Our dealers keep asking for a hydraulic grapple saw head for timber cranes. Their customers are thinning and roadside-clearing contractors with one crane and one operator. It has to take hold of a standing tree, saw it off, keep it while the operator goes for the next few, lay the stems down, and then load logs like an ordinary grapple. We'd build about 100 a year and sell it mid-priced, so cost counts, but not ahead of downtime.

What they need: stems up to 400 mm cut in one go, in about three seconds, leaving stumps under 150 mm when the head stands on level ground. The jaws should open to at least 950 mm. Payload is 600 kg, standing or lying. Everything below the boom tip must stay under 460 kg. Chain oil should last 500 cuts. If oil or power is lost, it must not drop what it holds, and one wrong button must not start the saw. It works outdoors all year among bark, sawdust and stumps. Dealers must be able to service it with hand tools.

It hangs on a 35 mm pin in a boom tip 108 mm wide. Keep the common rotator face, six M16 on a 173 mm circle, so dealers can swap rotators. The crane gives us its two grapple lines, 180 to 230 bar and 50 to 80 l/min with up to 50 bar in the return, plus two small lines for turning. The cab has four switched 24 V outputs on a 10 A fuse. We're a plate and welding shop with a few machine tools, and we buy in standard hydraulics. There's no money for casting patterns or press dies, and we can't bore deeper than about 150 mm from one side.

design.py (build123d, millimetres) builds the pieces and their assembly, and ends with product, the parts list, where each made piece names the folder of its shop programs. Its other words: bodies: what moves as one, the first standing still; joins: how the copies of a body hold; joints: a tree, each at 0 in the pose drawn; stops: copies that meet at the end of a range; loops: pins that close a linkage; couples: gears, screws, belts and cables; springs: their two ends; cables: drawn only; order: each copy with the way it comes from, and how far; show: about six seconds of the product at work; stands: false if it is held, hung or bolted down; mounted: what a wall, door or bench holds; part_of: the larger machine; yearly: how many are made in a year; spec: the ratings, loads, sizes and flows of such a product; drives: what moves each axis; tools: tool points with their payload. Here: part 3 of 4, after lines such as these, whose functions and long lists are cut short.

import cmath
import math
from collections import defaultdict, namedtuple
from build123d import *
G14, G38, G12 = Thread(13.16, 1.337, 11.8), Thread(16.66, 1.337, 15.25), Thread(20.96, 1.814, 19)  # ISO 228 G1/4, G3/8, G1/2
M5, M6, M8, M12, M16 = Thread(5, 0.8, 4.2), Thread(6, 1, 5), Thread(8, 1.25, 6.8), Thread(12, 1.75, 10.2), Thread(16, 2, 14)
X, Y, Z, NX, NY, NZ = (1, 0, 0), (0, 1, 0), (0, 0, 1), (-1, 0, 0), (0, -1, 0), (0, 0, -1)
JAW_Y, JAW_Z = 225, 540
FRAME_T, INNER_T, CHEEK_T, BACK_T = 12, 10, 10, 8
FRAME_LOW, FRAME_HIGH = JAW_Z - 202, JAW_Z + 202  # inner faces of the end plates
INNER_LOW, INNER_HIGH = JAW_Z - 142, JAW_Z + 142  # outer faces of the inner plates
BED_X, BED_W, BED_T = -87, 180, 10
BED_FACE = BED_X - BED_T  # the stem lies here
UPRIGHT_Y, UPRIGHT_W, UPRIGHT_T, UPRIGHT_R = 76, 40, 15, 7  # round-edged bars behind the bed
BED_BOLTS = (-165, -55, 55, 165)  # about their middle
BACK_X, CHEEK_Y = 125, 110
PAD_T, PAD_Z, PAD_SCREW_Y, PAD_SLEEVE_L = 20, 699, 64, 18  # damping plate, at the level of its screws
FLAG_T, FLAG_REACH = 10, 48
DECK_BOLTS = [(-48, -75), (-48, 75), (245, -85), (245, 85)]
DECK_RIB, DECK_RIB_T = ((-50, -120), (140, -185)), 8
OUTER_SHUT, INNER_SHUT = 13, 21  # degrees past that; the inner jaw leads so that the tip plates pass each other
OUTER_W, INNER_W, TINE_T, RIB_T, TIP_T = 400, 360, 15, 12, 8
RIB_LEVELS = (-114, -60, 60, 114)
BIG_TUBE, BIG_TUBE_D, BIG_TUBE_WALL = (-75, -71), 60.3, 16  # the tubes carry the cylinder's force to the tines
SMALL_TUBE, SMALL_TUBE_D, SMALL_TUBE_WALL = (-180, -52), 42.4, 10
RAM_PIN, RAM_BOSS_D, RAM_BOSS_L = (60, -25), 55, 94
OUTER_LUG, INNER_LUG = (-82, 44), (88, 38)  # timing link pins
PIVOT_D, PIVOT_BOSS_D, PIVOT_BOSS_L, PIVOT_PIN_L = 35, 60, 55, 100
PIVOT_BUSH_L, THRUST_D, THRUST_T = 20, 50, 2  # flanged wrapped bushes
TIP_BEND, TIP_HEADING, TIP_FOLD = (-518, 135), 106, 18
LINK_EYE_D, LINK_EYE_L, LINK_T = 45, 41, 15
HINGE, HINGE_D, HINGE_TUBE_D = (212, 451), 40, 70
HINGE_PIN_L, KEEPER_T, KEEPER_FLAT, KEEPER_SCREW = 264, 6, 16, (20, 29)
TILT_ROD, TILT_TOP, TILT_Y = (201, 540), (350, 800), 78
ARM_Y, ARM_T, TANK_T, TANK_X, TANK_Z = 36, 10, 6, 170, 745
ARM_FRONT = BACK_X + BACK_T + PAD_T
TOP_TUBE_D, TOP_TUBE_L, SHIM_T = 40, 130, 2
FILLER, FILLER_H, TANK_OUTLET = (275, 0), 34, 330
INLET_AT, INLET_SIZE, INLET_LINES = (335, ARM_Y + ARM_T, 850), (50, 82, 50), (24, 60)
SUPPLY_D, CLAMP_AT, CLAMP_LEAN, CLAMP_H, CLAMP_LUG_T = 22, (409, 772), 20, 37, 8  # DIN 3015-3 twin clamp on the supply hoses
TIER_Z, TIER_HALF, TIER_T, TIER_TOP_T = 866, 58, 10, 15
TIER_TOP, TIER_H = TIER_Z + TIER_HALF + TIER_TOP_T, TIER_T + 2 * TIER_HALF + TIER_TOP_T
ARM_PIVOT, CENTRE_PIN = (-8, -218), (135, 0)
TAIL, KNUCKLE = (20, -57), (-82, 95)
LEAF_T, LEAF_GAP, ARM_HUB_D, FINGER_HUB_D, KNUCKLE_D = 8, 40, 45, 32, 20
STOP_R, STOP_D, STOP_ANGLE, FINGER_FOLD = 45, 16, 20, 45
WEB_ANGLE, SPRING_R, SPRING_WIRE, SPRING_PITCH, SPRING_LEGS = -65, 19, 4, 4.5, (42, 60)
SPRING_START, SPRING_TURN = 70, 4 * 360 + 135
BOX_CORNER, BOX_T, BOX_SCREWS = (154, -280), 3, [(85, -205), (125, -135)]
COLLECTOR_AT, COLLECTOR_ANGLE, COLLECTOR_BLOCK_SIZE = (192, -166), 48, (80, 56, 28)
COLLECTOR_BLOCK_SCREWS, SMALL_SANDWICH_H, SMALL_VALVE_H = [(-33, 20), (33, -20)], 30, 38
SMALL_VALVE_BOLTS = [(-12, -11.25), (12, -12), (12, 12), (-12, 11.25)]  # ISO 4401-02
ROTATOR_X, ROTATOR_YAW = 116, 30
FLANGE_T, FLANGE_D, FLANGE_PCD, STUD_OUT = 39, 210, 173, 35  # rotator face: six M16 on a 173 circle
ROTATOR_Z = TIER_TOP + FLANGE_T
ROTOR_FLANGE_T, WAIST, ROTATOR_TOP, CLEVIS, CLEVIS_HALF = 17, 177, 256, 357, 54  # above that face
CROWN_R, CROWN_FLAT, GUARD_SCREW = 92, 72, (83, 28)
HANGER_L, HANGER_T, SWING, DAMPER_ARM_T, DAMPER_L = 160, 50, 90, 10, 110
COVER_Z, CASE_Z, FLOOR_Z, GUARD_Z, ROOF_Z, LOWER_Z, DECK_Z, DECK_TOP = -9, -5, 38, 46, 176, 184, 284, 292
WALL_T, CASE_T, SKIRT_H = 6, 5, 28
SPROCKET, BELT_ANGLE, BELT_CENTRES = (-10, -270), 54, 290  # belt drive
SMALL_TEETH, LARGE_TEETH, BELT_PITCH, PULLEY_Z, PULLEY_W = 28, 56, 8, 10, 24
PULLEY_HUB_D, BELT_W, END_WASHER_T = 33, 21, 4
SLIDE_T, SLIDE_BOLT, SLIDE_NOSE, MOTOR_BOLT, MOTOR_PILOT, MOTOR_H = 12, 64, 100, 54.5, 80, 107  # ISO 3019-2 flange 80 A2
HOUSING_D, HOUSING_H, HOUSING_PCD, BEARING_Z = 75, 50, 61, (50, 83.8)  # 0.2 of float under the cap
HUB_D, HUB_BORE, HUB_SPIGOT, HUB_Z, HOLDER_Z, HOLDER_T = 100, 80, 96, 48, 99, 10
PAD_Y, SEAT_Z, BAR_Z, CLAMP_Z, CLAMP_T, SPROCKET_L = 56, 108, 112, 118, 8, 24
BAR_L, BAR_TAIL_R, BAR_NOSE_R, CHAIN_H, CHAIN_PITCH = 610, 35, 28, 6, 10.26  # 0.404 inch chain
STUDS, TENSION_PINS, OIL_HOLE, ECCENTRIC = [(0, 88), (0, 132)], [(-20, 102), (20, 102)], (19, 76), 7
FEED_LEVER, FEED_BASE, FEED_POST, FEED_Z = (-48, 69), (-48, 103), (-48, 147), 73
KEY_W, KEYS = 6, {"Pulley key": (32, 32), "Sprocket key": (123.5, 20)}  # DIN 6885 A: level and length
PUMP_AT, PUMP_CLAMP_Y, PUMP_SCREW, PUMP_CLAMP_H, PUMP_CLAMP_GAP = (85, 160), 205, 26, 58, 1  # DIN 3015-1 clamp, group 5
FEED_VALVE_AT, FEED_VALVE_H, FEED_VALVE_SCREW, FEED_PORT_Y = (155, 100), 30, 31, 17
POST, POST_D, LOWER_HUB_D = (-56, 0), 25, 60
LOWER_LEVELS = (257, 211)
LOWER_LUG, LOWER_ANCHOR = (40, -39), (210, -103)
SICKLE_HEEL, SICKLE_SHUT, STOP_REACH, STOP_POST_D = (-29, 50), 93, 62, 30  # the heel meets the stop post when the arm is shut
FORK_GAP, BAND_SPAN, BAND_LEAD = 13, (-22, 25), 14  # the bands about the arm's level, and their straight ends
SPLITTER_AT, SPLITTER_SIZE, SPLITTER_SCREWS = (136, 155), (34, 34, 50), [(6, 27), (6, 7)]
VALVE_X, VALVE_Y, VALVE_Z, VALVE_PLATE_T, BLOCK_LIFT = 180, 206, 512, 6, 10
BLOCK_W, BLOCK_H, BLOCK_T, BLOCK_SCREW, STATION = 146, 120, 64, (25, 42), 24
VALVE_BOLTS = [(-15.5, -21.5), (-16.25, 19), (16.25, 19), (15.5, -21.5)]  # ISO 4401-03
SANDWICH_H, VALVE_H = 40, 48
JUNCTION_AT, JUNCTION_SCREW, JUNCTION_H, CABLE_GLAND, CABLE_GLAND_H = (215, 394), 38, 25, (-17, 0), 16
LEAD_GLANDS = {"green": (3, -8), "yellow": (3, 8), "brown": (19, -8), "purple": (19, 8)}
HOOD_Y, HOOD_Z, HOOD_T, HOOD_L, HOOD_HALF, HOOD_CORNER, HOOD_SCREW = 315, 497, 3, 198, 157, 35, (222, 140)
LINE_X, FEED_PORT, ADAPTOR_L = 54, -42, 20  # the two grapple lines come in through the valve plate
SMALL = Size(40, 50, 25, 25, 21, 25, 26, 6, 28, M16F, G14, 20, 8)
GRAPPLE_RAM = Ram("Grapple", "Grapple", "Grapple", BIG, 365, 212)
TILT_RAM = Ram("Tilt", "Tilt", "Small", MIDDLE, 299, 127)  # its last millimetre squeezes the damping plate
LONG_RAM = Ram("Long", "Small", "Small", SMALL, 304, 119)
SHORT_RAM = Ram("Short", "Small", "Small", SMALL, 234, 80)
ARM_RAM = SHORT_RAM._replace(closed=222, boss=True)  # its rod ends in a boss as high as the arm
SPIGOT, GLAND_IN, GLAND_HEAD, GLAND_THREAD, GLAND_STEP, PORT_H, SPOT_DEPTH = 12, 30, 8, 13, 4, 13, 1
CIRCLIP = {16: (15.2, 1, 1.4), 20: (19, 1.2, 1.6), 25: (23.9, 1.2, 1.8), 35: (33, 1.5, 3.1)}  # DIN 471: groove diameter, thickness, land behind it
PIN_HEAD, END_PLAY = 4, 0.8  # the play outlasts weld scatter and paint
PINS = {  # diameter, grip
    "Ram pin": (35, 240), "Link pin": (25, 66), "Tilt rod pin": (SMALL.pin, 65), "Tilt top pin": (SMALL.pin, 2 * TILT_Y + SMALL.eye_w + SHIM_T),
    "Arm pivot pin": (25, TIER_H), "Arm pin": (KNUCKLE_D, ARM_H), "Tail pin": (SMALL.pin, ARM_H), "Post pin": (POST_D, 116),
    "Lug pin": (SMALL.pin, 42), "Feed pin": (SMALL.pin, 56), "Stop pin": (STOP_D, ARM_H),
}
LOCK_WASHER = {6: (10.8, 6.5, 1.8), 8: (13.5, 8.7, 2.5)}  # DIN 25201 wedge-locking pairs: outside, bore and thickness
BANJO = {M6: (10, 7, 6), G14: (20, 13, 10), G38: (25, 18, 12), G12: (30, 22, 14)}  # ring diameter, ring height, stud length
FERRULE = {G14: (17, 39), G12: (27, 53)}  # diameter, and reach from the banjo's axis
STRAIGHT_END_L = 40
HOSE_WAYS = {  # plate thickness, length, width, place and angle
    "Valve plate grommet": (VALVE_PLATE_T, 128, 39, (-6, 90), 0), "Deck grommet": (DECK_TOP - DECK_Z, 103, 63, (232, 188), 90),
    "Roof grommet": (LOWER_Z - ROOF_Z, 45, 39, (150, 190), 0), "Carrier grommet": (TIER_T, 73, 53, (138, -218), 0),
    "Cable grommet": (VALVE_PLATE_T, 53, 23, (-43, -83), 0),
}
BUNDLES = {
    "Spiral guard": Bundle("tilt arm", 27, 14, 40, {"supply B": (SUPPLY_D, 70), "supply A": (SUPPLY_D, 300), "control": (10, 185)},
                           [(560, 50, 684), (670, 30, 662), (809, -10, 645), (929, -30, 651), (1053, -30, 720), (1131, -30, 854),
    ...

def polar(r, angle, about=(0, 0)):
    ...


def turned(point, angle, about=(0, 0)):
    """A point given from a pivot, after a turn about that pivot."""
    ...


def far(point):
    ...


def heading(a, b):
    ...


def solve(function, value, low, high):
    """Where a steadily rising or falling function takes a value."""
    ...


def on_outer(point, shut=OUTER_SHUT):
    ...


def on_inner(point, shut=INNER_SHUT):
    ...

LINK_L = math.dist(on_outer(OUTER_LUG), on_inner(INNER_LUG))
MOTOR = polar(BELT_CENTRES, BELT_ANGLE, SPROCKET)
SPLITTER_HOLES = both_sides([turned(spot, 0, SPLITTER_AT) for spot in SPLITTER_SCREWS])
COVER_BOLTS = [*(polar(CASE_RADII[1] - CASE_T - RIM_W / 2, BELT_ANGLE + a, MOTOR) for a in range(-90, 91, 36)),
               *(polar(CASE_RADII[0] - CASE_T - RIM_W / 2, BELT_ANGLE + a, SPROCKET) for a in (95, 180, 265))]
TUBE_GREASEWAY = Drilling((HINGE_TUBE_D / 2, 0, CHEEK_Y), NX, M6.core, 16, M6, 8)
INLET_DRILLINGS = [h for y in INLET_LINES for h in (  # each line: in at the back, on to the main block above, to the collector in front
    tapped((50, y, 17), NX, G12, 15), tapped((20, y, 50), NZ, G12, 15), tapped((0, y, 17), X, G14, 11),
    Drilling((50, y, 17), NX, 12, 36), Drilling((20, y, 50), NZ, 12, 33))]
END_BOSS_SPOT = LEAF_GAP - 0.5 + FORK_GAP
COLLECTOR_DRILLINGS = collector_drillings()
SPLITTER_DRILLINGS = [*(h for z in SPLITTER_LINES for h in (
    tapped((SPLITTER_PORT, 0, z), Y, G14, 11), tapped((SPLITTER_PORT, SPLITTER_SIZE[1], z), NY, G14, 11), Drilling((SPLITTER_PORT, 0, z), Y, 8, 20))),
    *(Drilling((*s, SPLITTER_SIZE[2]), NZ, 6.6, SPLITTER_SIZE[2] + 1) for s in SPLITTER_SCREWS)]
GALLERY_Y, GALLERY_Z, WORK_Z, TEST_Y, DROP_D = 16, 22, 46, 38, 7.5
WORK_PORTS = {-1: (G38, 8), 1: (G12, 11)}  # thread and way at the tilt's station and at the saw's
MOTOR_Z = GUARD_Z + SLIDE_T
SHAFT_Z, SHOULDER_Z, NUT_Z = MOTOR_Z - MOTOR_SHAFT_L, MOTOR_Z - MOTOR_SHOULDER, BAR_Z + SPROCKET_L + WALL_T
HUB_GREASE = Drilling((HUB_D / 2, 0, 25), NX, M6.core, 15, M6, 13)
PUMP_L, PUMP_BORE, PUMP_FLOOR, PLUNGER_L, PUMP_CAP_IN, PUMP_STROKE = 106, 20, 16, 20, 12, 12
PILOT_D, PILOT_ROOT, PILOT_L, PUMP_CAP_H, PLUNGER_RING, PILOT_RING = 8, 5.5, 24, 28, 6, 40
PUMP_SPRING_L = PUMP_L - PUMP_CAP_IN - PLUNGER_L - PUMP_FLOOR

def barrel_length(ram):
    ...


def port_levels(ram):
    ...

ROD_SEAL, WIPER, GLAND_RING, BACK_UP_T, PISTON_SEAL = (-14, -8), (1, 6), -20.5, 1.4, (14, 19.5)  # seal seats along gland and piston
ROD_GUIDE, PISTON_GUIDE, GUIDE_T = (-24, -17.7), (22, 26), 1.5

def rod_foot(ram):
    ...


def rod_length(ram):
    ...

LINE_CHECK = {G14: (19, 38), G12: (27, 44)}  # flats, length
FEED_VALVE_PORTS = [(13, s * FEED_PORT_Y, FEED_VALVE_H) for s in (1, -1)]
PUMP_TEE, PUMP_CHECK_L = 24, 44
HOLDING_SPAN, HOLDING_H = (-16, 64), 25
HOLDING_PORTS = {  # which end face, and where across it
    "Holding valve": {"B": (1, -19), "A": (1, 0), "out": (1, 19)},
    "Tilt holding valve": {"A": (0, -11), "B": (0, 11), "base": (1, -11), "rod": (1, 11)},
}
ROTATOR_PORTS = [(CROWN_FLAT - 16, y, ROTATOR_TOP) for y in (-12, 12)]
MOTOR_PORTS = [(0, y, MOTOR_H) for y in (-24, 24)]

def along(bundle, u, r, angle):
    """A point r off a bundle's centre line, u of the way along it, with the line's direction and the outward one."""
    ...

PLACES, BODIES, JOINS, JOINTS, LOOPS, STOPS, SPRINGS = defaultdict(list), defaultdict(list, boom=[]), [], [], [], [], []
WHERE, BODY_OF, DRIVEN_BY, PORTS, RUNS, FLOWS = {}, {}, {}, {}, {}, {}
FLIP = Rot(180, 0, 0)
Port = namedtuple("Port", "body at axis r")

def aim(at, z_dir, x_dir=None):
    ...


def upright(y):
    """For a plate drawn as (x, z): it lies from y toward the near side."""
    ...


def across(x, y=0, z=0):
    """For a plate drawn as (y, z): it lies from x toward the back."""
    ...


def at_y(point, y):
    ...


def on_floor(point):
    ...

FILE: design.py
class Group:
    """A sub-assembly. Places and ways are given in its own frame; a way is a direction, after any short moves."""

    def __init__(self, name, body, at=Location(), clear=700):
        self.name, self.body, self.at, self.clear, self.steps = name, body, at, clear, []

    def step(self, names, way, first=()):
        moves = [*first, Vector(way).normalized() * self.clear]
        self.steps.append({"put": names, "path": [list((self.at * Pos(m)).position - self.at.position) for m in moves]} if self.steps else {"put": names})

    def copy(self, piece, place, body=None):
        PLACES[piece].append(self.at * place)
        name = f"{piece}-{len(PLACES[piece])}"
        WHERE[name], BODY_OF[name] = self.at * place, body or self.body
        BODIES[body or self.body].append(name)
        return name

    def put(self, piece, place=Location(), way=None, first=(), body=None, in_place=None, **joins):
        name = self.copy(piece, place, body)
        if in_place:
            self.steps.append({"put": [name], "in_place": in_place})
        else:
            self.step([name], way or Plane(place).z_dir, first)
        JOINS.extend([name, other, kind] for kind, others in joins.items() for other in others)
        return name

    def unit(self, parts, way=Z, first=()):
        names = [self.copy(*part) for part in parts]
        self.step(names, way, first)
        return names

    def add(self, group, way=Z, first=()):
        self.step(["@" + group.name], way, first)
        self.steps.insert(-1, {"group": group.name, "steps": group.steps})

    def pin(self, piece, at, head=Z, body=None, out=(), clip_out=(), shim=False):
        """A headed pin and its circlip; out and clip_out lead them round what stands in line with the pin."""
        (d, grip), head = PINS[piece], Vector(head)
        name = self.put(piece, aim(at, head), *((out[-1], [head * (grip + 5), *out[:-1]]) if out else ()), body=body)
        if shim:
            self.put("Shim ring", aim(Vector(at) - head * (grip - SHIM_T), -head), body=body)
        self.put(f"Circlip {d}", aim(Vector(at) - head * (grip + END_PLAY + 0.05), -head),
                 *((clip_out[-1], [head * -(sum(CIRCLIP[d][1:]) + 0.2), *clip_out[:-1]]) if clip_out else ()), body=body, clamp=[name])
        return name

    def locked(self, d, length, place, *way, body=None):
        """A short bolt on a wedge-locking washer."""
        self.put(f"Lock washer M{d}", place, *way, body=body)
        self.put(f"Bolt M{d}x{length}", place * Pos(0, 0, LOCK_WASHER[d][2]), *way, body=body)

    def line(self, piece, copy):
        """A grommet in a plate's hose way."""
        self.put(piece, WHERE[copy] * Pos(*HOSE_WAYS[piece][3]), in_place="opened", glue=[copy])

    def terminal(self, port, copy, at, axis, r=0):
        """Where a hose or lead ends: along the axis, or anywhere round it on an eye of radius r."""
        place = Plane(WHERE[copy] * aim(at, axis))
        PORTS[port] = Port(BODY_OF[copy], place.origin, place.z_dir, r)

    def banjo(self, port, thread, at, out, rings=1, way=None, body=None, piece=None, toward=None, past=()):
        """A fitting in a port."""
        d, h, reach = BANJO[thread]
        size = {M6: "M6", G14: "G14", G38: "G38", G12: "G12"}[thread]
        style = "Hose end" if toward else "Double banjo" if rings > 1 else "Banjo"
        name = self.put(piece or f"{style} {size}", aim(at, out, toward), way, [Vector(out) * (reach + 1), *past] if way else (), body)
        if toward:
            self.terminal(port, name, (FERRULE[thread][1], 0, FERRULE[thread][0] / 2 + 0.5), X)
        else:
            for k in range(rings):
                self.terminal(port + " branch" * k, name, (0, 0, (k + 0.5) * h), Z, d / 2)


def hinge(name, on, moves, at, axis, **more):
    JOINTS.append({"name": name, "type": "hinge", "on": on, "moves": moves, "at": on_floor(at), "axis": list(axis), **more})


def loop(bodies, at, axis=Z):
    LOOPS.append({"between": bodies, "at": on_floor(at), "axis": list(axis)})


def travel(ram, length, low, high):
    """The range that a cylinder's stroke gives a joint."""
    return sorted(round(solve(length, ram.closed + s, low, high), 2) for s in (0.02, ram.stroke - 0.02))

def ram_hinge(name, on, moves, at, axis, ram_name, span, heel=None):
    """A hinge that a cylinder moves and holds. The stroke ends it; a heel that lands at the same angle shares the far end."""
    stroke = f"{ram_name} stroke"
    tube, disc = DRIVEN_BY[stroke]
    hinge(name, on, moves, at, axis, range=span, holds_by=[disc.replace("piston", "piston seal"), tube])  # trapped oil holds it
    drawn_in, run_out = (stop["between"] for stop in STOPS if stop["joint"] == stroke)
    STOPS.extend({"joint": name, "at": end, "between": pair} for end, pair in zip(span, (drawn_in, heel or run_out)))


def cylinder(name, ram, host, load, base_at, rod_at, pin_axis, roll=0, fittings=(1, 1)):
    """The fittings of its base and rod ports are each a banjo's number of rings, a hose end or a holding valve."""
    s, kind, axis = ram.size, ram.family, Vector(rod_at) - Vector(base_at)
    frame = aim(base_at, axis, pin_axis)
    foot, length = s.foot + s.cap, axis.length
    mouth, shoulder = foot + barrel_length(ram), length - rod_foot(ram) - rod_length(ram)

    def fit_eye(group, z, toward, onto):
        place = aim((-s.eye_w / 2, 0, z), X, toward)
        ring = group.put(f"{ram.fittings} eye", place, -Vector(toward), weld=[onto])
        group.put(f"Bush {s.pin}x{s.eye_w}", place, press=[ring])

    shell = Group(f"{name} cylinder", f"{name} barrel", frame, 450)
    tube = shell.put(f"{ram.name} barrel", Pos(0, 0, foot) * Rot(0, 0, roll))
    out = Vector(*polar(1, roll + 90))
    seats = [out * (s.outer / 2 - SPOT_DEPTH) + (0, 0, foot + z) for z in port_levels(ram)]
    for seat in seats:
        shell.put(f"{ram.fittings} port", aim(seat, out), weld=[tube])
    end = shell.put(f"{kind} base", Pos(0, 0, foot), NZ, weld=[tube])
    fit_eye(shell, 0, Z, end)

    head = Group(f"{name} gland", shell.body, frame * Pos(0, 0, mouth), 80)
    guide = head.put(f"{kind} gland")
    head.put(f"{ram.fittings} rod guide", Pos(0, 0, ROD_GUIDE[0] + 0.05), in_place="opened")
    head.put(f"{ram.fittings} rod seal", Pos(0, 0, ROD_SEAL[0] + 0.2), in_place="opened")
    head.put(f"{ram.fittings} wiper", Pos(0, 0, WIPER[0] + 0.2), in_place="opened")
    head.put(f"{kind} gland ring", Pos(0, 0, GLAND_RING), in_place="opened")
    head.put(f"{kind} back-up ring", Pos(0, 0, GLAND_RING + 1.75), in_place="opened")

    plunger = Group(f"{name} rod", f"{name} rod", frame, 400)
    bar = plunger.put("Arm rod" if ram.boss else f"{ram.name} rod", Pos(0, 0, shoulder))
    if ram.boss:
        place = aim((-END_BOSS_SPOT, 0, length), X, NZ)
        boss = plunger.put("End boss", place, Z, weld=[bar])
        for side in (FLIP, Location()):
            plunger.put("Bush 25x25", place * Pos(0, 0, LEAF_GAP - 0.5) * side * Pos(0, 0, LEAF_GAP - 26), press=[boss])
    else:
        fit_eye(plunger, length, NZ, bar)
    plunger.add(head, NZ)
    disc = plunger.put(f"{kind} piston", Pos(0, 0, shoulder - s.piston), NZ)
    plunger.put(f"{kind} piston seal", Pos(0, 0, shoulder - s.piston + PISTON_SEAL[0] + 0.2), in_place="opened")
    plunger.put(f"{kind} piston guide", Pos(0, 0, shoulder - s.piston + PISTON_GUIDE[0] + 0.05), in_place="opened")
    shell.add(plunger)
    for side, seat, fitting, inward in zip(("base", "rod"), seats, fittings, (Z, NZ)):
        face = seat + out * PORT_H
        if fitting in HOLDING_PORTS:
            valve = shell.put(fitting, aim(face, out, inward))
            for port, (end_face, y) in HOLDING_PORTS[fitting].items():
                shell.terminal(f"{fitting.lower()} {port}", valve, (HOLDING_SPAN[end_face], y, HOLDING_H / 2), (NX, X)[end_face])
        elif fitting == "Hose end":
            shell.banjo(f"{name} {side}", s.port, face, out, toward=inward)
        else:
            shell.banjo(f"{name} {side}", s.port, face, out, fitting)

    chambers = out * (3 - s.bore / 2) + (0, 0, seats[0].Z), out * -(s.bore + s.rod) / 4 + (0, 0, seats[1].Z - 12)
    FLOWS.setdefault(ram.name, [{"of": "hydraulic oil", "bar": 230, "bore": 3, "in": on_floor((frame * Pos(seat + out * 2)).position),
                            "out": on_floor((frame * Pos(chamber)).position)} for seat, chamber in zip(seats, chambers)])
    DRIVEN_BY[f"{name} stroke"] = [tube, disc]
    stroke = [round(ram.closed - length, 2), round(ram.closed + ram.stroke - length, 2)]
    hinge(f"{name} anchor", host, shell.body, base_at, pin_axis)
    JOINTS.append({"name": f"{name} stroke", "type": "slide", "on": shell.body, "moves": plunger.body,
                   "at": on_floor((frame * Pos(0, 0, mouth - GLAND_IN)).position), "axis": list(axis.normalized()), "range": stroke})
    STOPS.extend({"joint": f"{name} stroke", "at": at, "between": [disc, other]} for at, other in zip(stroke, (end, guide)))
    loop([plunger.body, load], rod_at, pin_axis)
    return shell


def frame_weldment():
    g = Group("frame weldment", "frame")
    bottom = g.put("Bottom plate", Pos(0, 0, FRAME_LOW - FRAME_T))
    back = g.put("Back plate", across(BACK_X), Z, weld=[bottom])
    lug_y = TILT_Y - FORK_GAP
    for y in (lug_y, CHEEK_T - lug_y):
        g.put("Tilt lug", upright(y), X, weld=[back])
    cheeks = [g.put("Cheek", upright(y), way, weld=[bottom, back]) for y, way in ((-CHEEK_Y, NY), (CHEEK_Y + CHEEK_T, Y))]
    inner = [g.put("Inner plate", Pos(0, 0, z), NX, weld=[back, *cheeks]) for z in (INNER_LOW, INNER_HIGH - INNER_T)]
    uprights = [g.put("Bed upright", Pos(BED_X + UPRIGHT_T / 2, s * UPRIGHT_Y, JAW_Z), NX, weld=[bottom, *inner]) for s in (-1, 1)]
    g.put("Top plate", Pos(0, 0, FRAME_HIGH), weld=[*cheeks, *uprights])
    valve_plate = g.put("Valve plate", across(VALVE_X - VALVE_PLATE_T, VALVE_Y, VALVE_Z), Y, weld=cheeks[1:])
    g.line("Valve plate grommet", valve_plate)
    g.line("Cable grommet", valve_plate)
    g.put("Bed plate", across(BED_FACE, 0, JAW_Z), NX)
    for s in (-1, 1):
        for z in BED_BOLTS:
            g.put("Bolt M10x25", across(BED_X + UPRIGHT_T, s * UPRIGHT_Y, JAW_Z + z), (-0.3, s, 0), [(27, 0, 0), (0, s * 40, 0)])
    return g


def jaw(side, width, at, tubes):
    g = Group(f"{side.lower()} jaw", f"{side.lower()} jaw", at, 500)
    pipes = [g.put(piece, Pos(*spot, -width / 2)) for piece, spot in zip(tubes, (BIG_TUBE, SMALL_TUBE))]
    tines, bosses, ribs = [], [], {}
    for s, way in ((1, Z), (-1, NZ)):
        first = ribs[s * RIB_LEVELS[2]] = g.put(f"{side} rib", Pos(0, 0, s * RIB_LEVELS[2] - RIB_T / 2), way, weld=pipes)
        boss = g.put("Ram boss", Pos(*RAM_PIN, s * (RIB_LEVELS[3] + (RIB_T - RAM_BOSS_L) / 2) - RAM_BOSS_L / 2), way, weld=[first])
        ribs[s * RIB_LEVELS[3]] = g.put(f"{side} rib", Pos(0, 0, s * RIB_LEVELS[3] - RIB_T / 2), way, weld=[*pipes, boss])
        tines.append(g.put("Tine", Pos(0, 0, s * (width - TINE_T) / 2 - TINE_T / 2), way, weld=pipes))
        middle = s * ((FRAME_HIGH + INNER_HIGH) / 2 - JAW_Z)
        bosses.append((g.put("Pivot boss", Pos(0, 0, middle - PIVOT_BOSS_L / 2), way, weld=tines[-1:]), middle, way))
    for piece, low, high in zip(("Short jaw shield", "Jaw shield", "Short jaw shield"), RIB_LEVELS, RIB_LEVELS[1:]):
        g.put(piece, Pos(0, 0, low + RIB_T / 2), (0.6, -1, 0), weld=[ribs[low], ribs[high]])
    up = 1 if side == "Outer" else -1
    tip = aim((*TIP_BEND, up * (width / 2 - TINE_T)), polar(up, TIP_HEADING + 90), polar(1, TIP_HEADING))
    g.put(f"{side} tip plate", tip * Pos(0, 0, -TIP_T / 2), NX, weld=tines)
    for boss, middle, way in bosses:
        out = Vector(way)
        g.put("Pivot bush", aim(out * PIVOT_BOSS_L / 2 + (0, 0, middle), out), press=[boss])
        g.put("Pivot bush", aim(out * -PIVOT_BOSS_L / 2 + (0, 0, middle), -out), Y, [out * -PIVOT_BUSH_L], press=[boss])
    return g


def grapple(head):
    ends = on_outer(OUTER_LUG), on_inner(INNER_LUG)
    for s, name in ((1, "upper link"), (-1, "lower link")):
        z = JAW_Z + s * (RIB_LEVELS[2] + RIB_LEVELS[3]) / 2
        g = Group(name, name, Pos(*ends[0], z) * Rot(0, 0, heading(*ends)), 80)
        bar = g.put("Timing link", Pos(0, 0, -LINK_T / 2))
        eyes = [g.put("Link eye", Pos(x, 0, -LINK_EYE_L / 2), weld=[bar]) for x in (0, LINK_L)]
        for x, ring in zip((0, LINK_L), eyes):
            g.put("Bush 25x40", Pos(x, 0, -20), press=[ring])
        head.add(g, NY)
        hinge(name, "outer jaw", name, (*ends[0], z), Z)
        loop([name, "inner jaw"], (*ends[1], z))
    pins = on_outer(RAM_PIN), on_inner(RAM_PIN)
    head.add(cylinder("grapple", GRAPPLE_RAM, "outer jaw", "inner jaw", (*pins[0], JAW_Z), (*pins[1], JAW_Z), Z, 180, ("Holding valve", 1)), NY)
    head.add(jaw("Outer", OUTER_W, Pos(0, -JAW_Y, JAW_Z) * Rot(0, 0, -OUTER_SHUT), ("Big tube", "Small tube")), NY)
    head.add(jaw("Inner", INNER_W, Pos(0, JAW_Y, JAW_Z) * FLIP * Rot(0, 0, -INNER_SHUT), ("Inner big tube", "Inner small tube")), (0.2, 1, 0))
    for side, inward in ((-1, Y), (1, NY)):
        for z, out in ((FRAME_HIGH + FRAME_T, Z), (FRAME_LOW - FRAME_T, NZ)):
            place = aim((0, side * JAW_Y, z), out, inward)
            g = Group(f"pivot pin {len(PLACES['Pivot pin']) + 1}", "frame", place, 60)
            g.put("Pin flag", weld=[g.put("Pivot pin")])
            g.put("Grease nipple" if out == Z else "Angled grease nipple", Pos(0, 0, FLAG_T))  # over the deck it is greased from the side
            head.add(g, out)
            head.put("Bolt M10x20", place * Pos(FLAG_REACH, 0, FLAG_T))
    for body, lug, ram_pin, out in zip(("outer jaw", "inner jaw"), ends, pins, ([(-120, 0, 0), (-60, 140, 0), Z], [(0.5, 1, 0)])):
        head.pin("Ram pin", (*ram_pin, JAW_Z + RIB_LEVELS[3] + RIB_T / 2), body=body, clip_out=[(0.3, ram_pin[1] / JAW_Y, 0)])
        for s in (1, -1):
            head.pin("Link pin", (*lug, JAW_Z + s * (RIB_LEVELS[2] - RIB_T / 2)), (0, 0, -s), body, out, out)

    def ram_length(move):
        shut = OUTER_SHUT + move
        inner = solve(lambda a: math.dist(on_outer(OUTER_LUG, shut), on_inner(INNER_LUG, a)), LINK_L, shut - 5, shut + 12)
        return math.dist(on_outer(RAM_PIN, shut), on_inner(RAM_PIN, inner))

    ram_hinge("jaws", "frame", "outer jaw", (0, -JAW_Y, JAW_Z), NZ, "grapple", travel(GRAPPLE_RAM, ram_length, -85, 46))
    hinge("inner jaw", "frame", "inner jaw", (0, JAW_Y, JAW_Z), Z)


def tilt_arm():
    g = Group("tilt arm", "tilt arm")
    near = g.put("Arm side", upright(-ARM_Y))
    floor = g.put("Tank floor", upright(ARM_Y), Y, weld=[near])
    back = g.put("Tank back", upright(ARM_Y), Y, weld=[near, floor])
    front = g.put("Arm front", across(ARM_FRONT, 0, 500), Y, weld=[near])
    tubes = [g.put(piece, aim(at_y(at, -length / 2), Y, X), weld=[near])
             for piece, at, length in (("Hinge tube", HINGE, 2 * CHEEK_Y - 1), ("Top tube", TILT_TOP, TOP_TUBE_L))]
    sides = [near, g.put("Arm side", upright(ARM_Y + ARM_T), Y, weld=[floor, back, front, *tubes])]
    g.put("Inlet block", Pos(INLET_AT), Y, weld=sides[1:])
    clamp = aim(at_y(CLAMP_AT, INLET_AT[1] + sum(INLET_LINES) / 2), at_y(polar(1, CLAMP_LEAN), 0), Y) * Pos(0, 0, -CLAMP_H / 2)
    g.put("Clamp lug", clamp * Pos(-sum(INLET_LINES) / 2, 0, -CLAMP_LUG_T), Y, weld=sides[1:])
    lower = g.put("Lower carrier", Pos(0, 0, TIER_Z - TIER_HALF - TIER_T), NX, weld=sides)
    walls = [g.put("Carrier wall", aim((180, s * 58, TIER_Z), polar(1, s * 115 - 90), polar(1, s * 115)) * Pos(0, 0, -WALL_T / 2), Z, weld=[lower])
             for s in (-1, 1)]
    upper = g.put("Upper carrier", Pos(0, 0, TIER_Z + TIER_HALF), weld=[*sides, *walls, floor, back])
    g.put("Rotator flange", Pos(ROTATOR_X, 0, TIER_TOP), weld=[upper])
    g.put("Filler neck", Pos(*FILLER, TIER_TOP), weld=[upper])
    for way in (Y, NY):
        g.put("Bush 40x50", aim(at_y(HINGE, 0), way) * Pos(0, 0, CHEEK_Y - 51), press=tubes[:1])
    g.put("Grease nipple", WHERE[tubes[0]] * aim(TUBE_GREASEWAY.at, X))
    g.line("Carrier grommet", lower)
    g.put("Filler cap", Pos(*FILLER, TIER_TOP + FILLER_H))
    inlet_ports = (h for h in INLET_DRILLINGS if h.thread)
    for line, y in zip("BA", INLET_LINES):
        for use, toward in (("inlet", NZ), ("main feed", X), ("collector feed", None)):
            h = next(inlet_ports)
            at, out = Vector(INLET_AT) + h.at, -Vector(h.along)
            if (use, line) == ("collector feed", "B"):
                g.put("Collector check valve", aim(at, out), Y, [out * (BANJO[G14][2] + 1)])
                at += out * LINE_CHECK[G14][1]
            g.banjo(f"{use} {line}", h.thread, at, out, way=Y, toward=toward)
        RUNS[f"clamp {line}"] = [(g.body, (clamp * Pos(y - sum(INLET_LINES) / 2, end, CLAMP_H / 2)).position, -Plane(clamp).y_dir) for end in (15, -15)]
    g.put("Hose clamp", clamp)
    g.put("Bolt M8x50", clamp * Pos(0, 0, CLAMP_H + 2))
    g.banjo("tank", G14, (TANK_OUTLET, 0, TANK_Z), NZ, way=X)
    return g


def tilt(head):
    pad_x, outside = BACK_X + BACK_T, CHEEK_Y + CHEEK_T
    head.put("Damping plate", across(pad_x, 0, PAD_Z))
    for s, name in ((-1, "near tilt"), (1, "far tilt")):
        out = (0, s, 0)
        head.put("Pad sleeve", across(pad_x, s * PAD_SCREW_Y, PAD_Z))
        head.put("Thick washer", across(pad_x + PAD_SLEEVE_L, s * PAD_SCREW_Y, PAD_Z))
        head.put("Bolt M8x30", across(pad_x + PAD_SLEEVE_L + 4, s * PAD_SCREW_Y, PAD_Z))
        fittings = (1, "Hose end") if s < 0 else (2, "Tilt holding valve")
        head.add(cylinder(name, TILT_RAM, "tilt arm", "frame", at_y(TILT_TOP, s * TILT_Y), at_y(TILT_ROD, s * TILT_Y), Y, 0, fittings), X)
        head.put("Spacer 19", aim(at_y(TILT_ROD, s * (TILT_Y + FORK_GAP)), out), X)
        head.pin("Tilt rod pin", at_y(TILT_ROD, s * outside), out, out=[X], clip_out=[X])
    head.add(tilt_arm(), Vector(at_y(TILT_TOP, 0)) - at_y(TILT_ROD, 0), [(70, 0, 0)])
    head.pin("Tilt top pin", at_y(TILT_TOP, -TILT_Y - SMALL.eye_w / 2), NY, "tilt arm", shim=True)
    head.put("Hinge pin", aim(at_y(HINGE, 0), NY, X))
    head.put("Grease nipple", aim(at_y(HINGE, -HINGE_PIN_L / 2), NY))
    for x_dir, way in ((X, Z), (NX, NZ)):
        place = aim(at_y(HINGE, -outside), NY, x_dir)
        head.put("Keeper", place, NY, [Vector(way) * 6])
        for s in (-1, 1):
            head.locked(8, 16, place * Pos(s * KEEPER_SCREW[0], KEEPER_SCREW[1], KEEPER_T))
    ram_hinge("tilt", "tilt arm", "frame", at_y(HINGE, 0), NY, "near tilt", [0, 90], ["Arm side-1", "Back plate-1"])


def upper_collector(head):
    body, centre, eye_z = "tilt arm", Vector(*CENTRE_PIN, TIER_Z), FORK_GAP

    def ram_length(move):
        return math.dist(CENTRE_PIN, turned(TAIL, -move, ARM_PIVOT))

    sides = (("near", Pos(*ARM_PIVOT, TIER_Z), 1), ("far", Pos(*far(ARM_PIVOT), TIER_Z) * FLIP, -1))
    for up in (Vector(Z), Vector(NZ)):
        head.put("Spacer 32", aim(centre + up * 2 * eye_z, up), NX, body=body)
    for side, at, s in sides:
        name, tip, closing = f"{side} upper arm", f"{side} finger", (0, 0, -s)
        finger = Group(tip, tip, at * Pos(*KNUCKLE), 120)
        hub = finger.put("Finger hub", Pos(0, 0, 0.5 - LEAF_GAP))
        for z in (3 - LEAF_GAP, -2 - LEAF_T):
            finger.put("Finger leaf", Pos(0, 0, z), weld=[hub])
        for way in (Z, NZ):
            finger.put("Bush 20x25", aim((0, 0, 0), way) * Pos(0, 0, LEAF_GAP - 26), press=[hub])
        spring = finger.put("Finger spring", Pos(0, 0, 3) * Rot(0, 0, SPRING_START))
        arm = Group(name, name, at, 300)
        hub = arm.put("Arm hub", Pos(0, 0, 0.5 - TIER_HALF))
        leaf = arm.put("Arm leaf", Pos(0, 0, -LEAF_GAP - LEAF_T), weld=[hub])
        web = arm.put("Arm web", aim(polar(SPRING_R + SPRING_WIRE / 2, WEB_ANGLE - 90, KNUCKLE), polar(1, WEB_ANGLE - 90), polar(1, WEB_ANGLE)), Z, weld=[leaf])
        arm.put("Arm leaf", Pos(0, 0, LEAF_GAP), weld=[hub, web])
        for way in (Z, NZ):
            arm.put("Bush 25x40", aim((0, 0, 0), way) * Pos(0, 0, TIER_HALF - 41), press=[hub])
        arm.add(finger, polar(-1, WEB_ANGLE))
        arm.pin("Arm pin", (*KNUCKLE, s * (LEAF_GAP + LEAF_T)), (0, 0, s))
        stop = arm.pin("Stop pin", (*polar(STOP_R, STOP_ANGLE, KNUCKLE), s * (LEAF_GAP + LEAF_T)), (0, 0, s), tip)
        pivot, ends = at.position, (centre + (0, 0, s * eye_z), (at * Pos(*TAIL, eye_z)).position)
        arm.add(cylinder(name, ARM_RAM, body, name, *ends, (0, 0, s), 90, (2, 2) if s > 0 else (1, 1)), X)
        arm.pin("Tail pin", (*TAIL, s * (LEAF_GAP + LEAF_T)), (0, 0, s))
        head.add(arm, ends[1] - ends[0])
        head.pin("Arm pivot pin", (pivot.X, pivot.Y, TIER_TOP), body=body, clip_out=[(0, -s, 0)])
        ram_hinge(name, body, name, pivot, closing, name, travel(ARM_RAM, ram_length, -100, 15))
        hinge(tip, name, tip, finger.at.position, closing, range=[0, FINGER_FOLD])
        STOPS.extend({"joint": tip, "at": end, "between": [stop, leaf]} for end in (0, FINGER_FOLD))
        legs = Pos(SPRING_R, -SPRING_LEGS[0], 0), Rot(0, 0, SPRING_TURN) * Pos(SPRING_R, SPRING_LEGS[1], SPRING_PITCH * SPRING_TURN / 360)
        start, end = (on_floor((WHERE[spring] * leg).position) for leg in legs)
        SPRINGS.append({"copy": spring, "from": [tip, start], "to": [name, end]})
    head.pin("Arm pivot pin", (*CENTRE_PIN, TIER_TOP), body=body, clip_out=[NX])

    block = Group("collector valves", body, Pos(*COLLECTOR_AT, TIER_Z - TIER_HALF) * Rot(0, 0, COLLECTOR_ANGLE), 120)
    block.put("Collector block")
    feed, drain, a, b, gauge, *_ = (h for h in COLLECTOR_DRILLINGS if h.thread)
    block.put("Test point", aim(gauge.at, -Vector(gauge.along)))
    for port, h, n in (("P", feed, 1), ("T", drain, 1), ("A", a, 2), ("B", b, 2)):
        block.banjo(f"collector {port}", G14, h.at, -Vector(h.along), n)
    head.add(block, polar(1, COLLECTOR_ANGLE - 90))
    face = block.at * Pos(0, 0, COLLECTOR_BLOCK_SIZE[2])
    for spot in COLLECTOR_BLOCK_SCREWS:
        head.put("Cap screw M6x40", face * Pos(*spot), body=body)
    for k, piece in enumerate(("Pressure reducer", "Collector holding valve", "Collector valve")):
        solenoid = head.put(piece, face * Pos(0, 0, k * SMALL_SANDWICH_H), body=body)
    head.terminal("collector coil", solenoid, (46, 0, SMALL_VALVE_H / 2), X, 18)
    for spot in SMALL_VALVE_BOLTS:
        head.put("Cap screw M5x100", face * Pos(*spot, 2 * SMALL_SANDWICH_H + SMALL_VALVE_H - 6), body=body)
    box = Group("red box", body, clear=200)
    wall = box.put("Box wall", aim((BOX_CORNER[0], BOX_CORNER[1] + BOX_T, TIER_TOP), NY, X))
    box.put("Box lid", Pos(0, 0, TIER_TOP), weld=[wall])
    head.add(box, NY)
    for spot in BOX_SCREWS:
        head.locked(8, 16, Pos(*spot, TIER_TOP + BOX_T), body=body)


def saw_housing():
    g = Group("saw unit", "frame", clear=800)
    floor = g.put("Guard floor", Pos(0, 0, FLOOR_Z))
    case = g.put("Case wall", Pos(0, 0, CASE_Z), NZ, weld=[floor])
    g.put("Case rim", Pos(0, 0, CASE_Z), NZ, weld=[case])  # the seam is dressed flush for the cover
    for piece in ("Rear skirt", "Front skirt"):
        g.put(piece, Pos(0, 0, FLOOR_Z - SKIRT_H), NZ, weld=[floor])
    post = g.put("Feed post", Pos(*FEED_POST, GUARD_Z), weld=[floor])
    g.put("Feed lug", Pos(*FEED_BASE, FEED_Z + FORK_GAP), weld=[post])
    g.put("Tension lug", Pos(*MOTOR, GUARD_Z) * Rot(0, 0, BELT_ANGLE) * across(-SLIDE_NOSE - 20), Z, weld=[floor])
    wall = g.put("Guard wall", Pos(0, 0, GUARD_Z), weld=[floor])
    roof = g.put("Guard roof", Pos(0, 0, ROOF_Z), weld=[wall])
    tier = g.put("Tier wall", Pos(0, 0, LOWER_Z), weld=[roof])
    stop = g.put("Stop post", Pos(*polar(STOP_REACH, 0, POST), LOWER_Z), weld=[roof])
    deck = g.put("Deck", Pos(0, 0, DECK_Z), weld=[tier, stop])
    for spot in DECK_BOLTS:
        g.put("Deck post", Pos(*spot, DECK_TOP), weld=[deck])
    for start, end in (DECK_RIB, map(far, DECK_RIB)):
        way = Vector(*polar(1, heading(start, end)))
        g.put("Deck rib", aim((*start, DECK_TOP), way.cross(Vector(Z)), way) * Pos(0, 0, -DECK_RIB_T / 2), Z, weld=[deck])
    g.line("Deck grommet", deck)
    g.line("Roof grommet", roof)
    return g


def saw_drive(g):
    axis, motor = Pos(*SPROCKET), Pos(*MOTOR) * Rot(0, 0, BELT_ANGLE)

    def through_roof(z):
        return NY, [(0, 0, LOWER_Z + 2 - z)]

    def key(group, name):
        group.put(name, aim((6.5, 0, KEYS[name][0]), X, Z))

    swing = Group("swing hub", "saw bar", axis, 200)
    lever = Rot(0, 0, heading((0, 0), FEED_LEVER))
    hub = swing.put("Swing hub", Pos(0, 0, HUB_Z) * Rot(0, 0, 180))
    for z in (FEED_Z - FORK_GAP - LEAF_T, FEED_Z + FORK_GAP):
        swing.put("Feed lever", Pos(0, 0, z) * lever, weld=[hub])
    holder = swing.put("Bar holder", Pos(0, 0, HOLDER_Z), weld=[hub])
    swing.put("Chain catcher", Pos(0, 0, HOLDER_Z + HOLDER_T), weld=[holder])
    swing.put("Swing bush", Pos(0, 0, HUB_Z), NZ, press=[hub])
    swing.put("Grease nipple", aim((-HUB_D / 2, 0, HUB_Z + HUB_GREASE.at[2]), NX))
    swing.banjo("bar oil", M6, (*OIL_HOLE, HOLDER_Z), NZ)
    for spot in STUDS:
        swing.put("Stud M10x45", Pos(*spot, HOLDER_Z + 45))
    swing.put("Bar seat", Pos(0, 0, SEAT_Z))
    eye_at, anchor = (*turned(FEED_LEVER, 0, SPROCKET), FEED_Z), (*FEED_BASE, FEED_Z)
    swing.add(cylinder("feed", LONG_RAM, "frame", "saw bar", anchor, eye_at, Z, 180), NX)
    swing.pin("Lug pin", (*FEED_LEVER, FEED_Z + FORK_GAP + LEAF_T))

    throttles = Group("feed valve", "frame", Pos(*FEED_VALVE_AT, GUARD_Z), 60)
    valve = throttles.put("Feed valve")
    for line, side, at, rings in zip("AB", ("base", "rod"), FEED_VALVE_PORTS, (2, 1)):
        throttles.banjo(f"feed valve {line}", G14, at, Z, rings)
        throttles.terminal(f"feed valve {side}", valve, (-28, at[1], FEED_VALVE_H / 2), NX)
    g.add(throttles, NX, [(0, 0, 55)])
    for s in (-1, 1):
        g.put("Bolt M6x40", throttles.at * Pos(0, s * FEED_VALVE_SCREW, FEED_VALVE_H), NX, [(0, 0, 64)])

    pump = Group("oil pump", "frame", aim((*PUMP_AT, GUARD_Z + PUMP_CLAMP_H / 2), Y, X), 150)
    barrel_copy = pump.put("Pump body")
    spring = pump.put("Pump spring", Pos(0, 0, PUMP_FLOOR))
    plunger = Group("pump plunger", "pump plunger", pump.at * Pos(0, 0, PUMP_FLOOR + PUMP_SPRING_L))
    dosing = plunger.put("Pump plunger")
    plunger.put("Plunger ring", Pos(0, 0, PLUNGER_RING), in_place="opened")
    plunger.put("Pilot back-up ring", Pos(0, 0, PILOT_RING - 0.95 - BACK_UP_T), in_place="opened")
    plunger.put("Pilot ring", Pos(0, 0, PILOT_RING), in_place="opened")
    pump.add(plunger)
    cap = pump.put("Pump cap", Pos(0, 0, PUMP_L))
    JOINTS.append({"name": "pump stroke", "type": "slide", "on": "frame", "moves": plunger.body, "at": on_floor(plunger.at.position),
                   "axis": list(NY), "range": [0, PUMP_STROKE], "holds_by": "load"})
    STOPS.extend({"joint": "pump stroke", "at": end, "between": [dosing, other]} for end, other in ((0, cap), (PUMP_STROKE, barrel_copy)))
    SPRINGS.append({"copy": spring, "from": ["frame", on_floor(WHERE[spring].position)], "to": [plunger.body, on_floor(plunger.at.position)]})
    checks = pump.put("Pump valves", aim((0, 0, 0), NZ, NY))
    for port, way in (("suction", X), ("delivery", Y)):
        pump.terminal(f"pump {port}", checks, Vector(way) * PUMP_CHECK_L + (0, 0, PUMP_TEE / 2), way)
    pump.banjo("pump pilot", G14, (0, 0, PUMP_L + PUMP_CAP_H), Z)
    clamp_at = Pos(PUMP_AT[0], PUMP_CLAMP_Y, GUARD_Z + PUMP_CLAMP_H / 2)
    for half in (FLIP, Location()):
        pump.put("Pump clamp", pump.at.inverse() * clamp_at * half, clamp=[barrel_copy])
    g.add(pump, NX, [(0, 0, 55)])
    for s in (1, -1):
        g.put("Bolt M6x65", clamp_at * Pos(s * PUMP_SCREW, 0, PUMP_CLAMP_H / 2), NX, [(0, 0, 66)])

    g.put("Motor slide", motor * Pos(0, 0, GUARD_Z), NX, [(0, 0, 60)])
    g.put("Cap screw M8x25", motor * aim((-SLIDE_NOSE - 25, 0, GUARD_Z + 9), NX), NX, [polar(-22, BELT_ANGLE)])
    for s in (-1, 1):
        g.put("Thick washer", motor * Pos(0, s * SLIDE_BOLT, MOTOR_Z), NX, [(0, 0, 50)])
        g.put("Bolt M8x25", motor * Pos(0, s * SLIDE_BOLT, MOTOR_Z + 4), NX, [(0, 0, 60)])
    drive = Group("saw motor", "motor shaft", motor, 150)
    DRIVEN_BY["saw motor"] = drive.unit([("Saw motor", Pos(0, 0, MOTOR_Z), "frame"), ("Motor shaft", Location())])
    key(drive, "Pulley key")
    g.add(drive)
    for s in (-1, 1):
        g.put("Cap screw M10x22", motor * Pos(s * MOTOR_BOLT, 0, MOTOR_Z + 12))
    inlet, outlet = (motor * Pos(0, 0, MOTOR_Z) * Pos(at) for at in MOTOR_PORTS)
    g.put("Motor check valve", outlet)
    g.banjo("motor A", G12, inlet.position, Z, 2)
    g.banjo("motor B", G12, outlet.position + (0, 0, LINE_CHECK[G12][1]), Z, 2)

    g.add(swing, NX)
    g.put("Spacer 14", Pos(*FEED_BASE, GUARD_Z), NX)
    g.pin("Feed pin", (*FEED_BASE, FEED_Z + FORK_GAP + LEAF_T), out=[NX])
    shaft = Group("sprocket shaft", "sprocket", axis, 150)
    spindle = shaft.put("Sprocket shaft")
    rings = [shaft.unit([("Bearing inner ring", Pos(0, 0, z)), ("Bearing outer ring", Pos(0, 0, z), "frame")], way) for z, way in zip(BEARING_Z, (NZ, Z))]
    for name in KEYS:
        key(shaft, name)
    cartridge_unit = Group("bearing housing", "frame", axis, 200)
    housing = cartridge_unit.put("Bearing housing", Pos(0, 0, GUARD_Z))
    cartridge_unit.add(shaft)
    JOINS.extend([ring, seat, "press"] for pair in rings for ring, seat in zip(pair, (spindle, housing)))
    cartridge_unit.put("Housing cap", Pos(0, 0, GUARD_Z + HOUSING_H))
    for a in range(0, 360, 90):
        cartridge_unit.put("Countersunk screw", Pos(*polar(HOUSING_PCD / 2, a + 45), GUARD_Z + HOUSING_H + WALL_T))
    g.add(cartridge_unit, *through_roof(SHAFT_Z - 6))
    for a in range(0, 360, 90):
        g.put("Countersunk screw", aim((*polar(HOUSING_PCD / 2, a, SPROCKET), FLOOR_Z), NZ))

    g.put("Small pulley", axis * Pos(0, 0, PULLEY_Z), NZ, body="sprocket")
    g.put("Large pulley", motor * Pos(0, 0, PULLEY_Z), NZ, body="motor shaft")
    for spot, on in ((SPROCKET, spindle), (MOTOR, DRIVEN_BY["saw motor"][1])):
        g.put("End washer", aim((*spot, PULLEY_Z), NZ), body=BODY_OF[on])
        g.put("Countersunk screw", aim((*spot, PULLEY_Z - END_WASHER_T), NZ), body=BODY_OF[on])
    g.put("Belt", axis * Pos(0, 0, PULLEY_Z + 1.5) * Rot(0, 0, BELT_ANGLE), in_place="wound")
    g.put("Belt cover", Pos(0, 0, COVER_Z), NZ)
    for spot in COVER_BOLTS:
        g.locked(6, 12, aim((*spot, COVER_Z), NZ))

    for piece, z in (("Sprocket", BAR_Z), ("Catcher disc", BAR_Z + SPROCKET_L), ("Lock nut M16", NUT_Z)):
        g.put(piece, axis * Pos(0, 0, z), *through_roof(z), body="sprocket")
    lifted = dict(way=NX, first=[(0, 0, 28)], body="saw bar")
    nose = axis * Pos(0, BAR_L, BAR_Z + 2)
    g.unit([("Saw bar", axis * Pos(0, 0, BAR_Z), "saw bar"), ("Nose wheel", nose, "nose wheel")], NX, [(0, 5, 0), (0, 0, 34)])
    g.put("Saw chain", axis * Pos(0, 0, BAR_Z - 1), body="saw bar", in_place="wound")
    clamp = Group("bar clamp", "saw bar", axis * Pos(0, 0, CLAMP_Z), 40)
    clamp_plate = clamp.put("Bar clamp")
    for spot in TENSION_PINS:
        clamp.put("Tension pin", Pos(*spot, CLAMP_T - 12), press=[clamp_plate])
    g.add(clamp, NX, [(0, 0, 30)])
    top = CLAMP_Z + CLAMP_T
    g.put("Eccentric", axis * Pos(*STUDS[1], top) * Pos(ECCENTRIC, 0), **lifted)
    g.put("Washer M10", axis * Pos(*STUDS[0], top), **lifted)
    for spot, z in zip(STUDS, (2, 5)):
        g.put("Lock nut M10", axis * Pos(*spot, top + z), **lifted)
    ram_hinge("bar swing", "frame", "saw bar", (*SPROCKET, FEED_Z), Z, "feed", [0, 90])
    hinge("saw motor", "frame", "motor shaft", (*MOTOR, MOTOR_Z), Z)
    hinge("sprocket", "frame", "sprocket", (*SPROCKET, FEED_Z), Z)
    hinge("nose wheel", "saw bar", "nose wheel", nose.position, Z)


def lower_collector(g):
    def ram_length(move):
        return math.dist(LOWER_ANCHOR, turned(LOWER_LUG, -move, POST))

    for side, s, z in (("far", -1, LOWER_LEVELS[1]), ("near", 1, LOWER_LEVELS[0])):
        name, up = f"{side} lower arm", Vector(0, 0, s)
        arm = Group(name, name, aim((*POST, z), up, X), 350)
        hub = arm.put("Sickle hub", Pos(0, 0, -22.75))
        leaf = arm.put("Sickle leaf", Pos(0, 0, -FORK_GAP - LEAF_T), weld=[hub])
        leaves = [leaf, arm.put("Sickle leaf", Pos(0, 0, FORK_GAP), weld=[hub])]
        for piece in ("Sickle band", "Sickle face"):
            arm.put(piece, weld=leaves)
        arm.put("Bush 25x40", Pos(0, 0, -18), press=[hub])
        anchor = Vector(LOWER_ANCHOR[0], s * LOWER_ANCHOR[1], z)
        arm.add(cylinder(name, SHORT_RAM, "frame", name, anchor, (arm.at * Pos(*LOWER_LUG)).position, up, 180), X)
        arm.pin("Lug pin", (*LOWER_LUG, FORK_GAP + LEAF_T))
        g.add(arm, (-1, -0.1 * s, 0))
        to_hatch = [(22, 0, 0), (0, -10 - anchor.Y, 0), (-33, 0, 0)]
        g.put("Spacer 14", aim(anchor + up * FORK_GAP, up), Z, to_hatch)
        g.put("Spacer 60", aim(anchor - up * FORK_GAP, -up), Z, to_hatch)
        g.pin("Post pin", (anchor.X, anchor.Y, DECK_TOP), clip_out=[(0, 0, -3), NX])
        ram_hinge(name, "frame", name, (*POST, z), -up, name, travel(SHORT_RAM, ram_length, -15, 110), [leaf, "Stop post-1"])
    g.pin("Post pin", (*POST, DECK_TOP), clip_out=[NX])

def main_valves(head):
    block = Group("main valves", "frame", across(VALVE_X, VALVE_Y, VALVE_Z + BLOCK_LIFT), 200)
    block.put("Main block")
    for s, line, valve in ((-1, "B", "Tilt valve"), (1, "A", "Saw valve")):
        station = Pos(s * STATION, 0, BLOCK_T)
        for k, check in ((1, "Inlet check valve"), (-1, "Return check valve")):
            block.put(check, aim((s * BLOCK_W / 2, k * GALLERY_Y, GALLERY_Z), (s, 0, 0)))
        block.put("Test point", Pos(s * (LINE_X + 5), TEST_Y, BLOCK_T))
        block.put("Relief module", station)
        solenoid = block.put(valve, station * Pos(0, 0, SANDWICH_H))
        block.banjo(f"block {line} out", G12, (s * LINE_X, BLOCK_H / 2, GALLERY_Z), Y)
        for k, work in ((1, "A"), (-1, "B")):
            block.banjo(f"{valve.lower()} {work}", WORK_PORTS[s][0], (s * STATION, k * BLOCK_H / 2, WORK_Z), (0, k, 0),
                        piece="Tilt restrictor" if (valve, work) == ("Tilt valve", "A") else None)
            block.terminal(f"{valve.lower()} coil {work}", solenoid, (-16, k * 84, VALVE_H / 2), (0, k, 0))
        for spot in VALVE_BOLTS:
            block.put("Cap screw M5x90", station * Pos(*spot, SANDWICH_H + VALVE_H - 8))
    head.add(block, X)
    for i in (-1, 1):
        for k in (-1, 1):
            head.locked(8, 16, block.at * aim((i * BLOCK_SCREW[0], k * BLOCK_SCREW[1], -VALVE_PLATE_T), NZ), Y, [(-18, 0, 0)])
    for s, line, toward, over in ((-1, "B", (0, *polar(1, -22)), [(0, 0, 60)]), (1, "A", (0, *polar(1, 8)), [])):
        port = block.at * aim((s * LINE_X, FEED_PORT, 0), NZ)
        head.put("Port adaptor", port, Y, [(-VALVE_PLATE_T - BANJO[G12][2] - 1, 0, 0), *over])
        head.banjo(f"block {line} in", G12, (port * Pos(0, 0, ADAPTOR_L)).position, NX, way=Y, toward=toward, past=over)
    junction = head.put("Junction box", across(VALVE_X, *JUNCTION_AT))
    for core, spot in LEAD_GLANDS.items():
        head.terminal(f"junction {core}", junction, (*spot, JUNCTION_H + 10), Z)
    head.terminal("junction supply", head.put("Cable gland", WHERE[junction] * Pos(*CABLE_GLAND, JUNCTION_H)), (0, 0, CABLE_GLAND_H), Z)
    for s in (-1, 1):
        head.put("Cap screw M5x10", across(VALVE_X + 4, JUNCTION_AT[0] + s * JUNCTION_SCREW, JUNCTION_AT[1]))
    head.put("Valve hood", aim((VALVE_X, HOOD_Y, HOOD_Z), NY, X), Y)
    for s in (-1, 1):
        head.locked(6, 10, aim((HOOD_SCREW[0], HOOD_Y, HOOD_Z + s * HOOD_SCREW[1]), Y))


def splitters(head):
    """A bulkhead block for each lower arm. The near one stands on its head, and tees both lines across to the far one."""
    top = FRAME_LOW + SPLITTER_SIZE[2]
    for side, place, way, lines, rings in (("near", Pos(*far(SPLITTER_AT), top) * FLIP, NY, "BA", 2), ("far", Pos(*SPLITTER_AT, FRAME_LOW), Y, "AB", 1)):
        block = Group(f"{side} splitter", "frame", place, 80)
        block.put("Splitter block")
        mouths = (h for h in SPLITTER_DRILLINGS if h.thread)
        for line in lines:
            into, out = next(mouths), next(mouths)
            block.banjo(f"{side} splitter {line} in", G14, into.at, NY, rings)
            block.terminal(f"{side} splitter {line} out", block.put("Straight hose end", aim(out.at, Y)), (0, 0, STRAIGHT_END_L), Z)
        head.add(block, way)
    for spot in SPLITTER_HOLES:
        head.put("Cap screw M6x60", Pos(*spot, top))


def hanger(head):
    face = Pos(ROTATOR_X, 0, ROTATOR_Z)
    top = face * Rot(0, 0, ROTATOR_YAW)
    studs = [face * Pos(*polar(FLANGE_PCD / 2, a)) for a in range(0, 360, 60)]
    for place in studs:
        head.put("Stud M16x55", place * Pos(0, 0, STUD_OUT), body="tilt arm")
    DRIVEN_BY["rotator"] = head.unit([("Rotator housing", top, "rotator"), ("Rotator shaft", face, "tilt arm")])
    for place in studs:
        head.put("Nut M16", place * Pos(0, 0, ROTOR_FLANGE_T), place.position - face.position, [(0, 0, 19)], "tilt arm")
    head.put("Hose guard", top * Pos(0, 0, WAIST), body="rotator")
    for i in (-1, 1):
        for k in (-1, 1):
            head.put("Bolt M8x20", top * Pos(i * GUARD_SCREW[0], k * GUARD_SCREW[1], WAIST + 8), body="rotator")
    for line, at in zip("AB", ROTATOR_PORTS):
        head.banjo(f"rotator {line}", G14, (top * Pos(at)).position, Z, body="rotator", toward=polar(1, ROTATOR_YAW - 15))
    eyes = top * aim((0, 0, CLEVIS), NY, X), top * aim((0, 0, CLEVIS + HANGER_L), NX, Y)
    head.put("Link", eyes[0], Z, body="link")
    for way in (Z, NZ):
        head.put("Boom sleeve", eyes[1] * aim((0, 0, 0), way) * Pos(0, 0, HANGER_T / 2 + 0.5), body="boom")
    for place, body in zip(eyes, ("rotator", "boom")):
        head.put("Hanger pin", place * Pos(0, 0, CLEVIS_HALF), body=body)
        head.put("Grease nipple", place * Pos(0, 0, CLEVIS_HALF + 7), body=body)
    low, high = (place * Rot(0, 180, 0) * Pos(0, 0, CLEVIS_HALF) for place in eyes)
    head.unit([("Swing damper", low * Pos(0, 0, DAMPER_ARM_T), "rotator"), ("Damper arm", low, "link")], Plane(low).z_dir)
    head.put("Washer M24", high, body="boom")
    head.put("Lock nut M24", high * Pos(0, 0, 4), body="boom")
    hinge("rotator", "rotator", "tilt arm", face.position, Z, range=[-180, 180])  # an endless unit; the supply hoses allow one turn
    for name, on, moves, place in (("rotator swing", "link", "rotator", eyes[0]), ("link swing", "boom", "link", eyes[1])):
        hinge(name, on, moves, place.position, Plane(place).z_dir, range=[-SWING, SWING], holds_by="load")


def hose_bundles(head):
    plugs = {"supply": "Supply coupler", "control": "Control plug", "turn": "Rotator coupler"}
    for guard, bundle in BUNDLES.items():
        for strand, (d, angle) in bundle.strands.items():
            count = len(bundle.line)
            RUNS[strand] = [(bundle.body, *along(bundle, k / count, bundle.r - d / 2, angle)[:2]) for k in range(count + 1)]
            RUNS[f"{strand} back"] = [(body, at, -ahead) for body, at, ahead in RUNS[strand][::-1]]
            if plug := plugs.get(strand.split()[0]):
                _, at, ahead = RUNS[strand].pop()
                head.terminal(strand, head.put(plug, aim(at, ahead), body=bundle.body), (0, 0, 0), NZ)
        head.put(guard, body=bundle.body, in_place="wound")


def whole_head():
    head = Group("head", "frame", clear=1100)
    head.add(frame_weldment())
    splitters(head)
    grapple(head)
    saw = saw_housing()
    saw_drive(saw)
    lower_collector(saw)
    head.add(saw, NZ)
    for x, y in DECK_BOLTS:
        head.put("Bolt M12x35", Pos(x, y, FRAME_LOW), *((Z, [(0, 0, 37), (0, 0.5 * y, 0), (-200, 0, 0)]) if x < 0 else ()))
    tilt(head)
    main_valves(head)
    upper_collector(head)
    hanger(head)
    hose_bundles(head)
    return head


HEAD = whole_head()

# ---------------------------------------------------------------- hoses and leads

def hose(d, start, end, *way, finish="black rubber"):
    """From port to port. Each point of the way lies on the body last named; a run is a stretch that a clamp or a wrap holds."""
    def leave(port, toward):
        out = toward - port.at
        out = (out - port.axis * out.dot(port.axis)).normalized() if port.r else port.axis
        return port.body, port.at + out * port.r, out

    body, points = PORTS[start].body, []
    for item in (*way, end):
        if item in RUNS:
            points += RUNS[item]
        elif isinstance(item, str):
            body = item
        else:
            points.append((body, Vector(item), None))
    first, last = leave(PORTS[start], points[0][1]), leave(PORTS[end], points[-1][1])
    legs = [b[1] - a[1] for a, b in zip([first, *points], [*points, last])]
    middle = [(on, at, ahead or (a / a.dot(a) + b / b.dot(b)).normalized()) for (on, at, ahead), a, b in zip(points, legs, legs[1:])]
    return {"d": d, "finish": finish, "through": [[on, on_floor(at), list(ahead)] for on, at, ahead in (first, *middle, (*last[:2], -last[2]))]}


CABLES = [
    # Supply, and the two lines that loop round the hood with the control cable and enter the main block from the front
    hose(22, "inlet B", "supply B", "clamp B", (484, 54, 697)),
    hose(22, "inlet A", "supply A", "clamp A", (481, 88, 698)),
    hose(22, "main feed B", "block B in", "main B", (208, 383, 435), "frame", (144, 235, 451)),
    hose(22, "main feed A", "block A in", "main A", (218, 414, 468)),
    # Saw motor
    hose(19, "saw valve B", "motor B branch", (288, 179, 403), (289, 178, 398), (243, 154, 276), (242, 112, 238), (225, 38, 235)),
    hose(19, "saw valve A", "motor A branch", (290, 276, 569), (314, 276, 468), (279, 245, 363), (246, 194, 287), (250, 104, 216), (214, 12, 201)),
    # Grapple; the straight line along the barrel is a steel pipe
    hose(14, "block B out", "holding valve B", (119, 150, 605), (85, 127, 606), "grapple barrel", (52, 2, 609), (-19, -58, 604)),
    hose(14, "block A out", "holding valve A", (186, 212, 594), (122, 140, 582), (96, 109, 586), (-2, 82, 595), "grapple barrel", (-20, -107, 545)),
    hose(14, "holding valve out", "grapple rod", (-14, -69, 524), finish="zinc steel"),
    # Tilt; the straight line along the barrel is a steel pipe, and so is that between the rod sides, so that no hose carries the load
    hose(10, "tilt valve A", "tilt holding valve A", (303, 128, 560), (323, 139, 521), (272, 144, 474), "far tilt barrel", (254, 78, 510)),
    hose(10, "tilt valve B", "tilt holding valve B", (259, 138, 459), "far tilt barrel", (257, 76, 556)),
    hose(10, "tilt holding valve base", "far tilt base", (348, 87, 696), finish="zinc steel"),
    hose(10, "far tilt base branch", "near tilt base", (403, 40, 748), (412, 22, 755), (402, -50, 765)),
    hose(10, "tilt holding valve rod", "near tilt rod", (373, 60, 692), (398, -25, 702), (353, -71, 674), finish="zinc steel"),
    # Collectors
    hose(13, "collector feed A", "collector P", (326, 90, 912), (334, 70, 943), (349, 56, 956), "over A", (249, -93, 870), (189, -116, 859)),
    hose(13, "collector feed B", "collector T", (294, 84, 911), (323, 56, 971), "over B", (260, -120, 883), (238, -169, 859)),
    hose(16, "near splitter B out", "near lower arm base", "outer loop", (162, -200, 206), (164, -181, 205)),
    hose(16, "near splitter A out", "near lower arm rod", "inner loop", (111, -190, 227), (101, -153, 229)),
    hose(16, "far splitter A out", "far lower arm rod", (149, 286, 316), (130, 276, 248), (121, 226, 223), (104, 148, 227)),
    hose(16, "far splitter B out", "far lower arm base", (169, 373, 385), (156, 368, 204), (151, 256, 252), (163, 229, 267), (176, 184, 268)),
    hose(10, "near splitter A in", "far splitter A in", (76, -134, 352), (53, -80, 351), (46, 0, 352), (51, 80, 351), (77, 134, 351)),
    hose(10, "near splitter B in", "far splitter B in", (80, -132, 376), (52, -79, 376), (46, 0, 376), (52, 79, 376), (80, 132, 376)),
    hose(10, "collector A", "near upper arm rod branch", (155, -192, 844), (153, -178, 860), (151, -152, 870), "near upper arm barrel",
         (115, -112, 846), (103, -112, 836), (86, -124, 824)),  # its bow takes up the barrel's swing
    hose(10, "collector B", "near upper arm base branch", (202, -112, 828), (164, -89, 830), (144, -73, 826)),
    hose(10, "near upper arm base", "far upper arm base", (90, -16, 846), (84, 4, 873)),
    hose(10, "near upper arm rod", "far upper arm rod", (64, -74, 842), (29, -4, 858), (83, 73, 890)),
    hose(13, "collector A branch", "near splitter A in branch", (166, -208, 777), (204, -186, 750), (261, -155, 755), (350, -118, 798),
         (412, -65, 815), "down A", (343, -21, 554), "frame", (264, -133, 377), (214, -147, 359)),
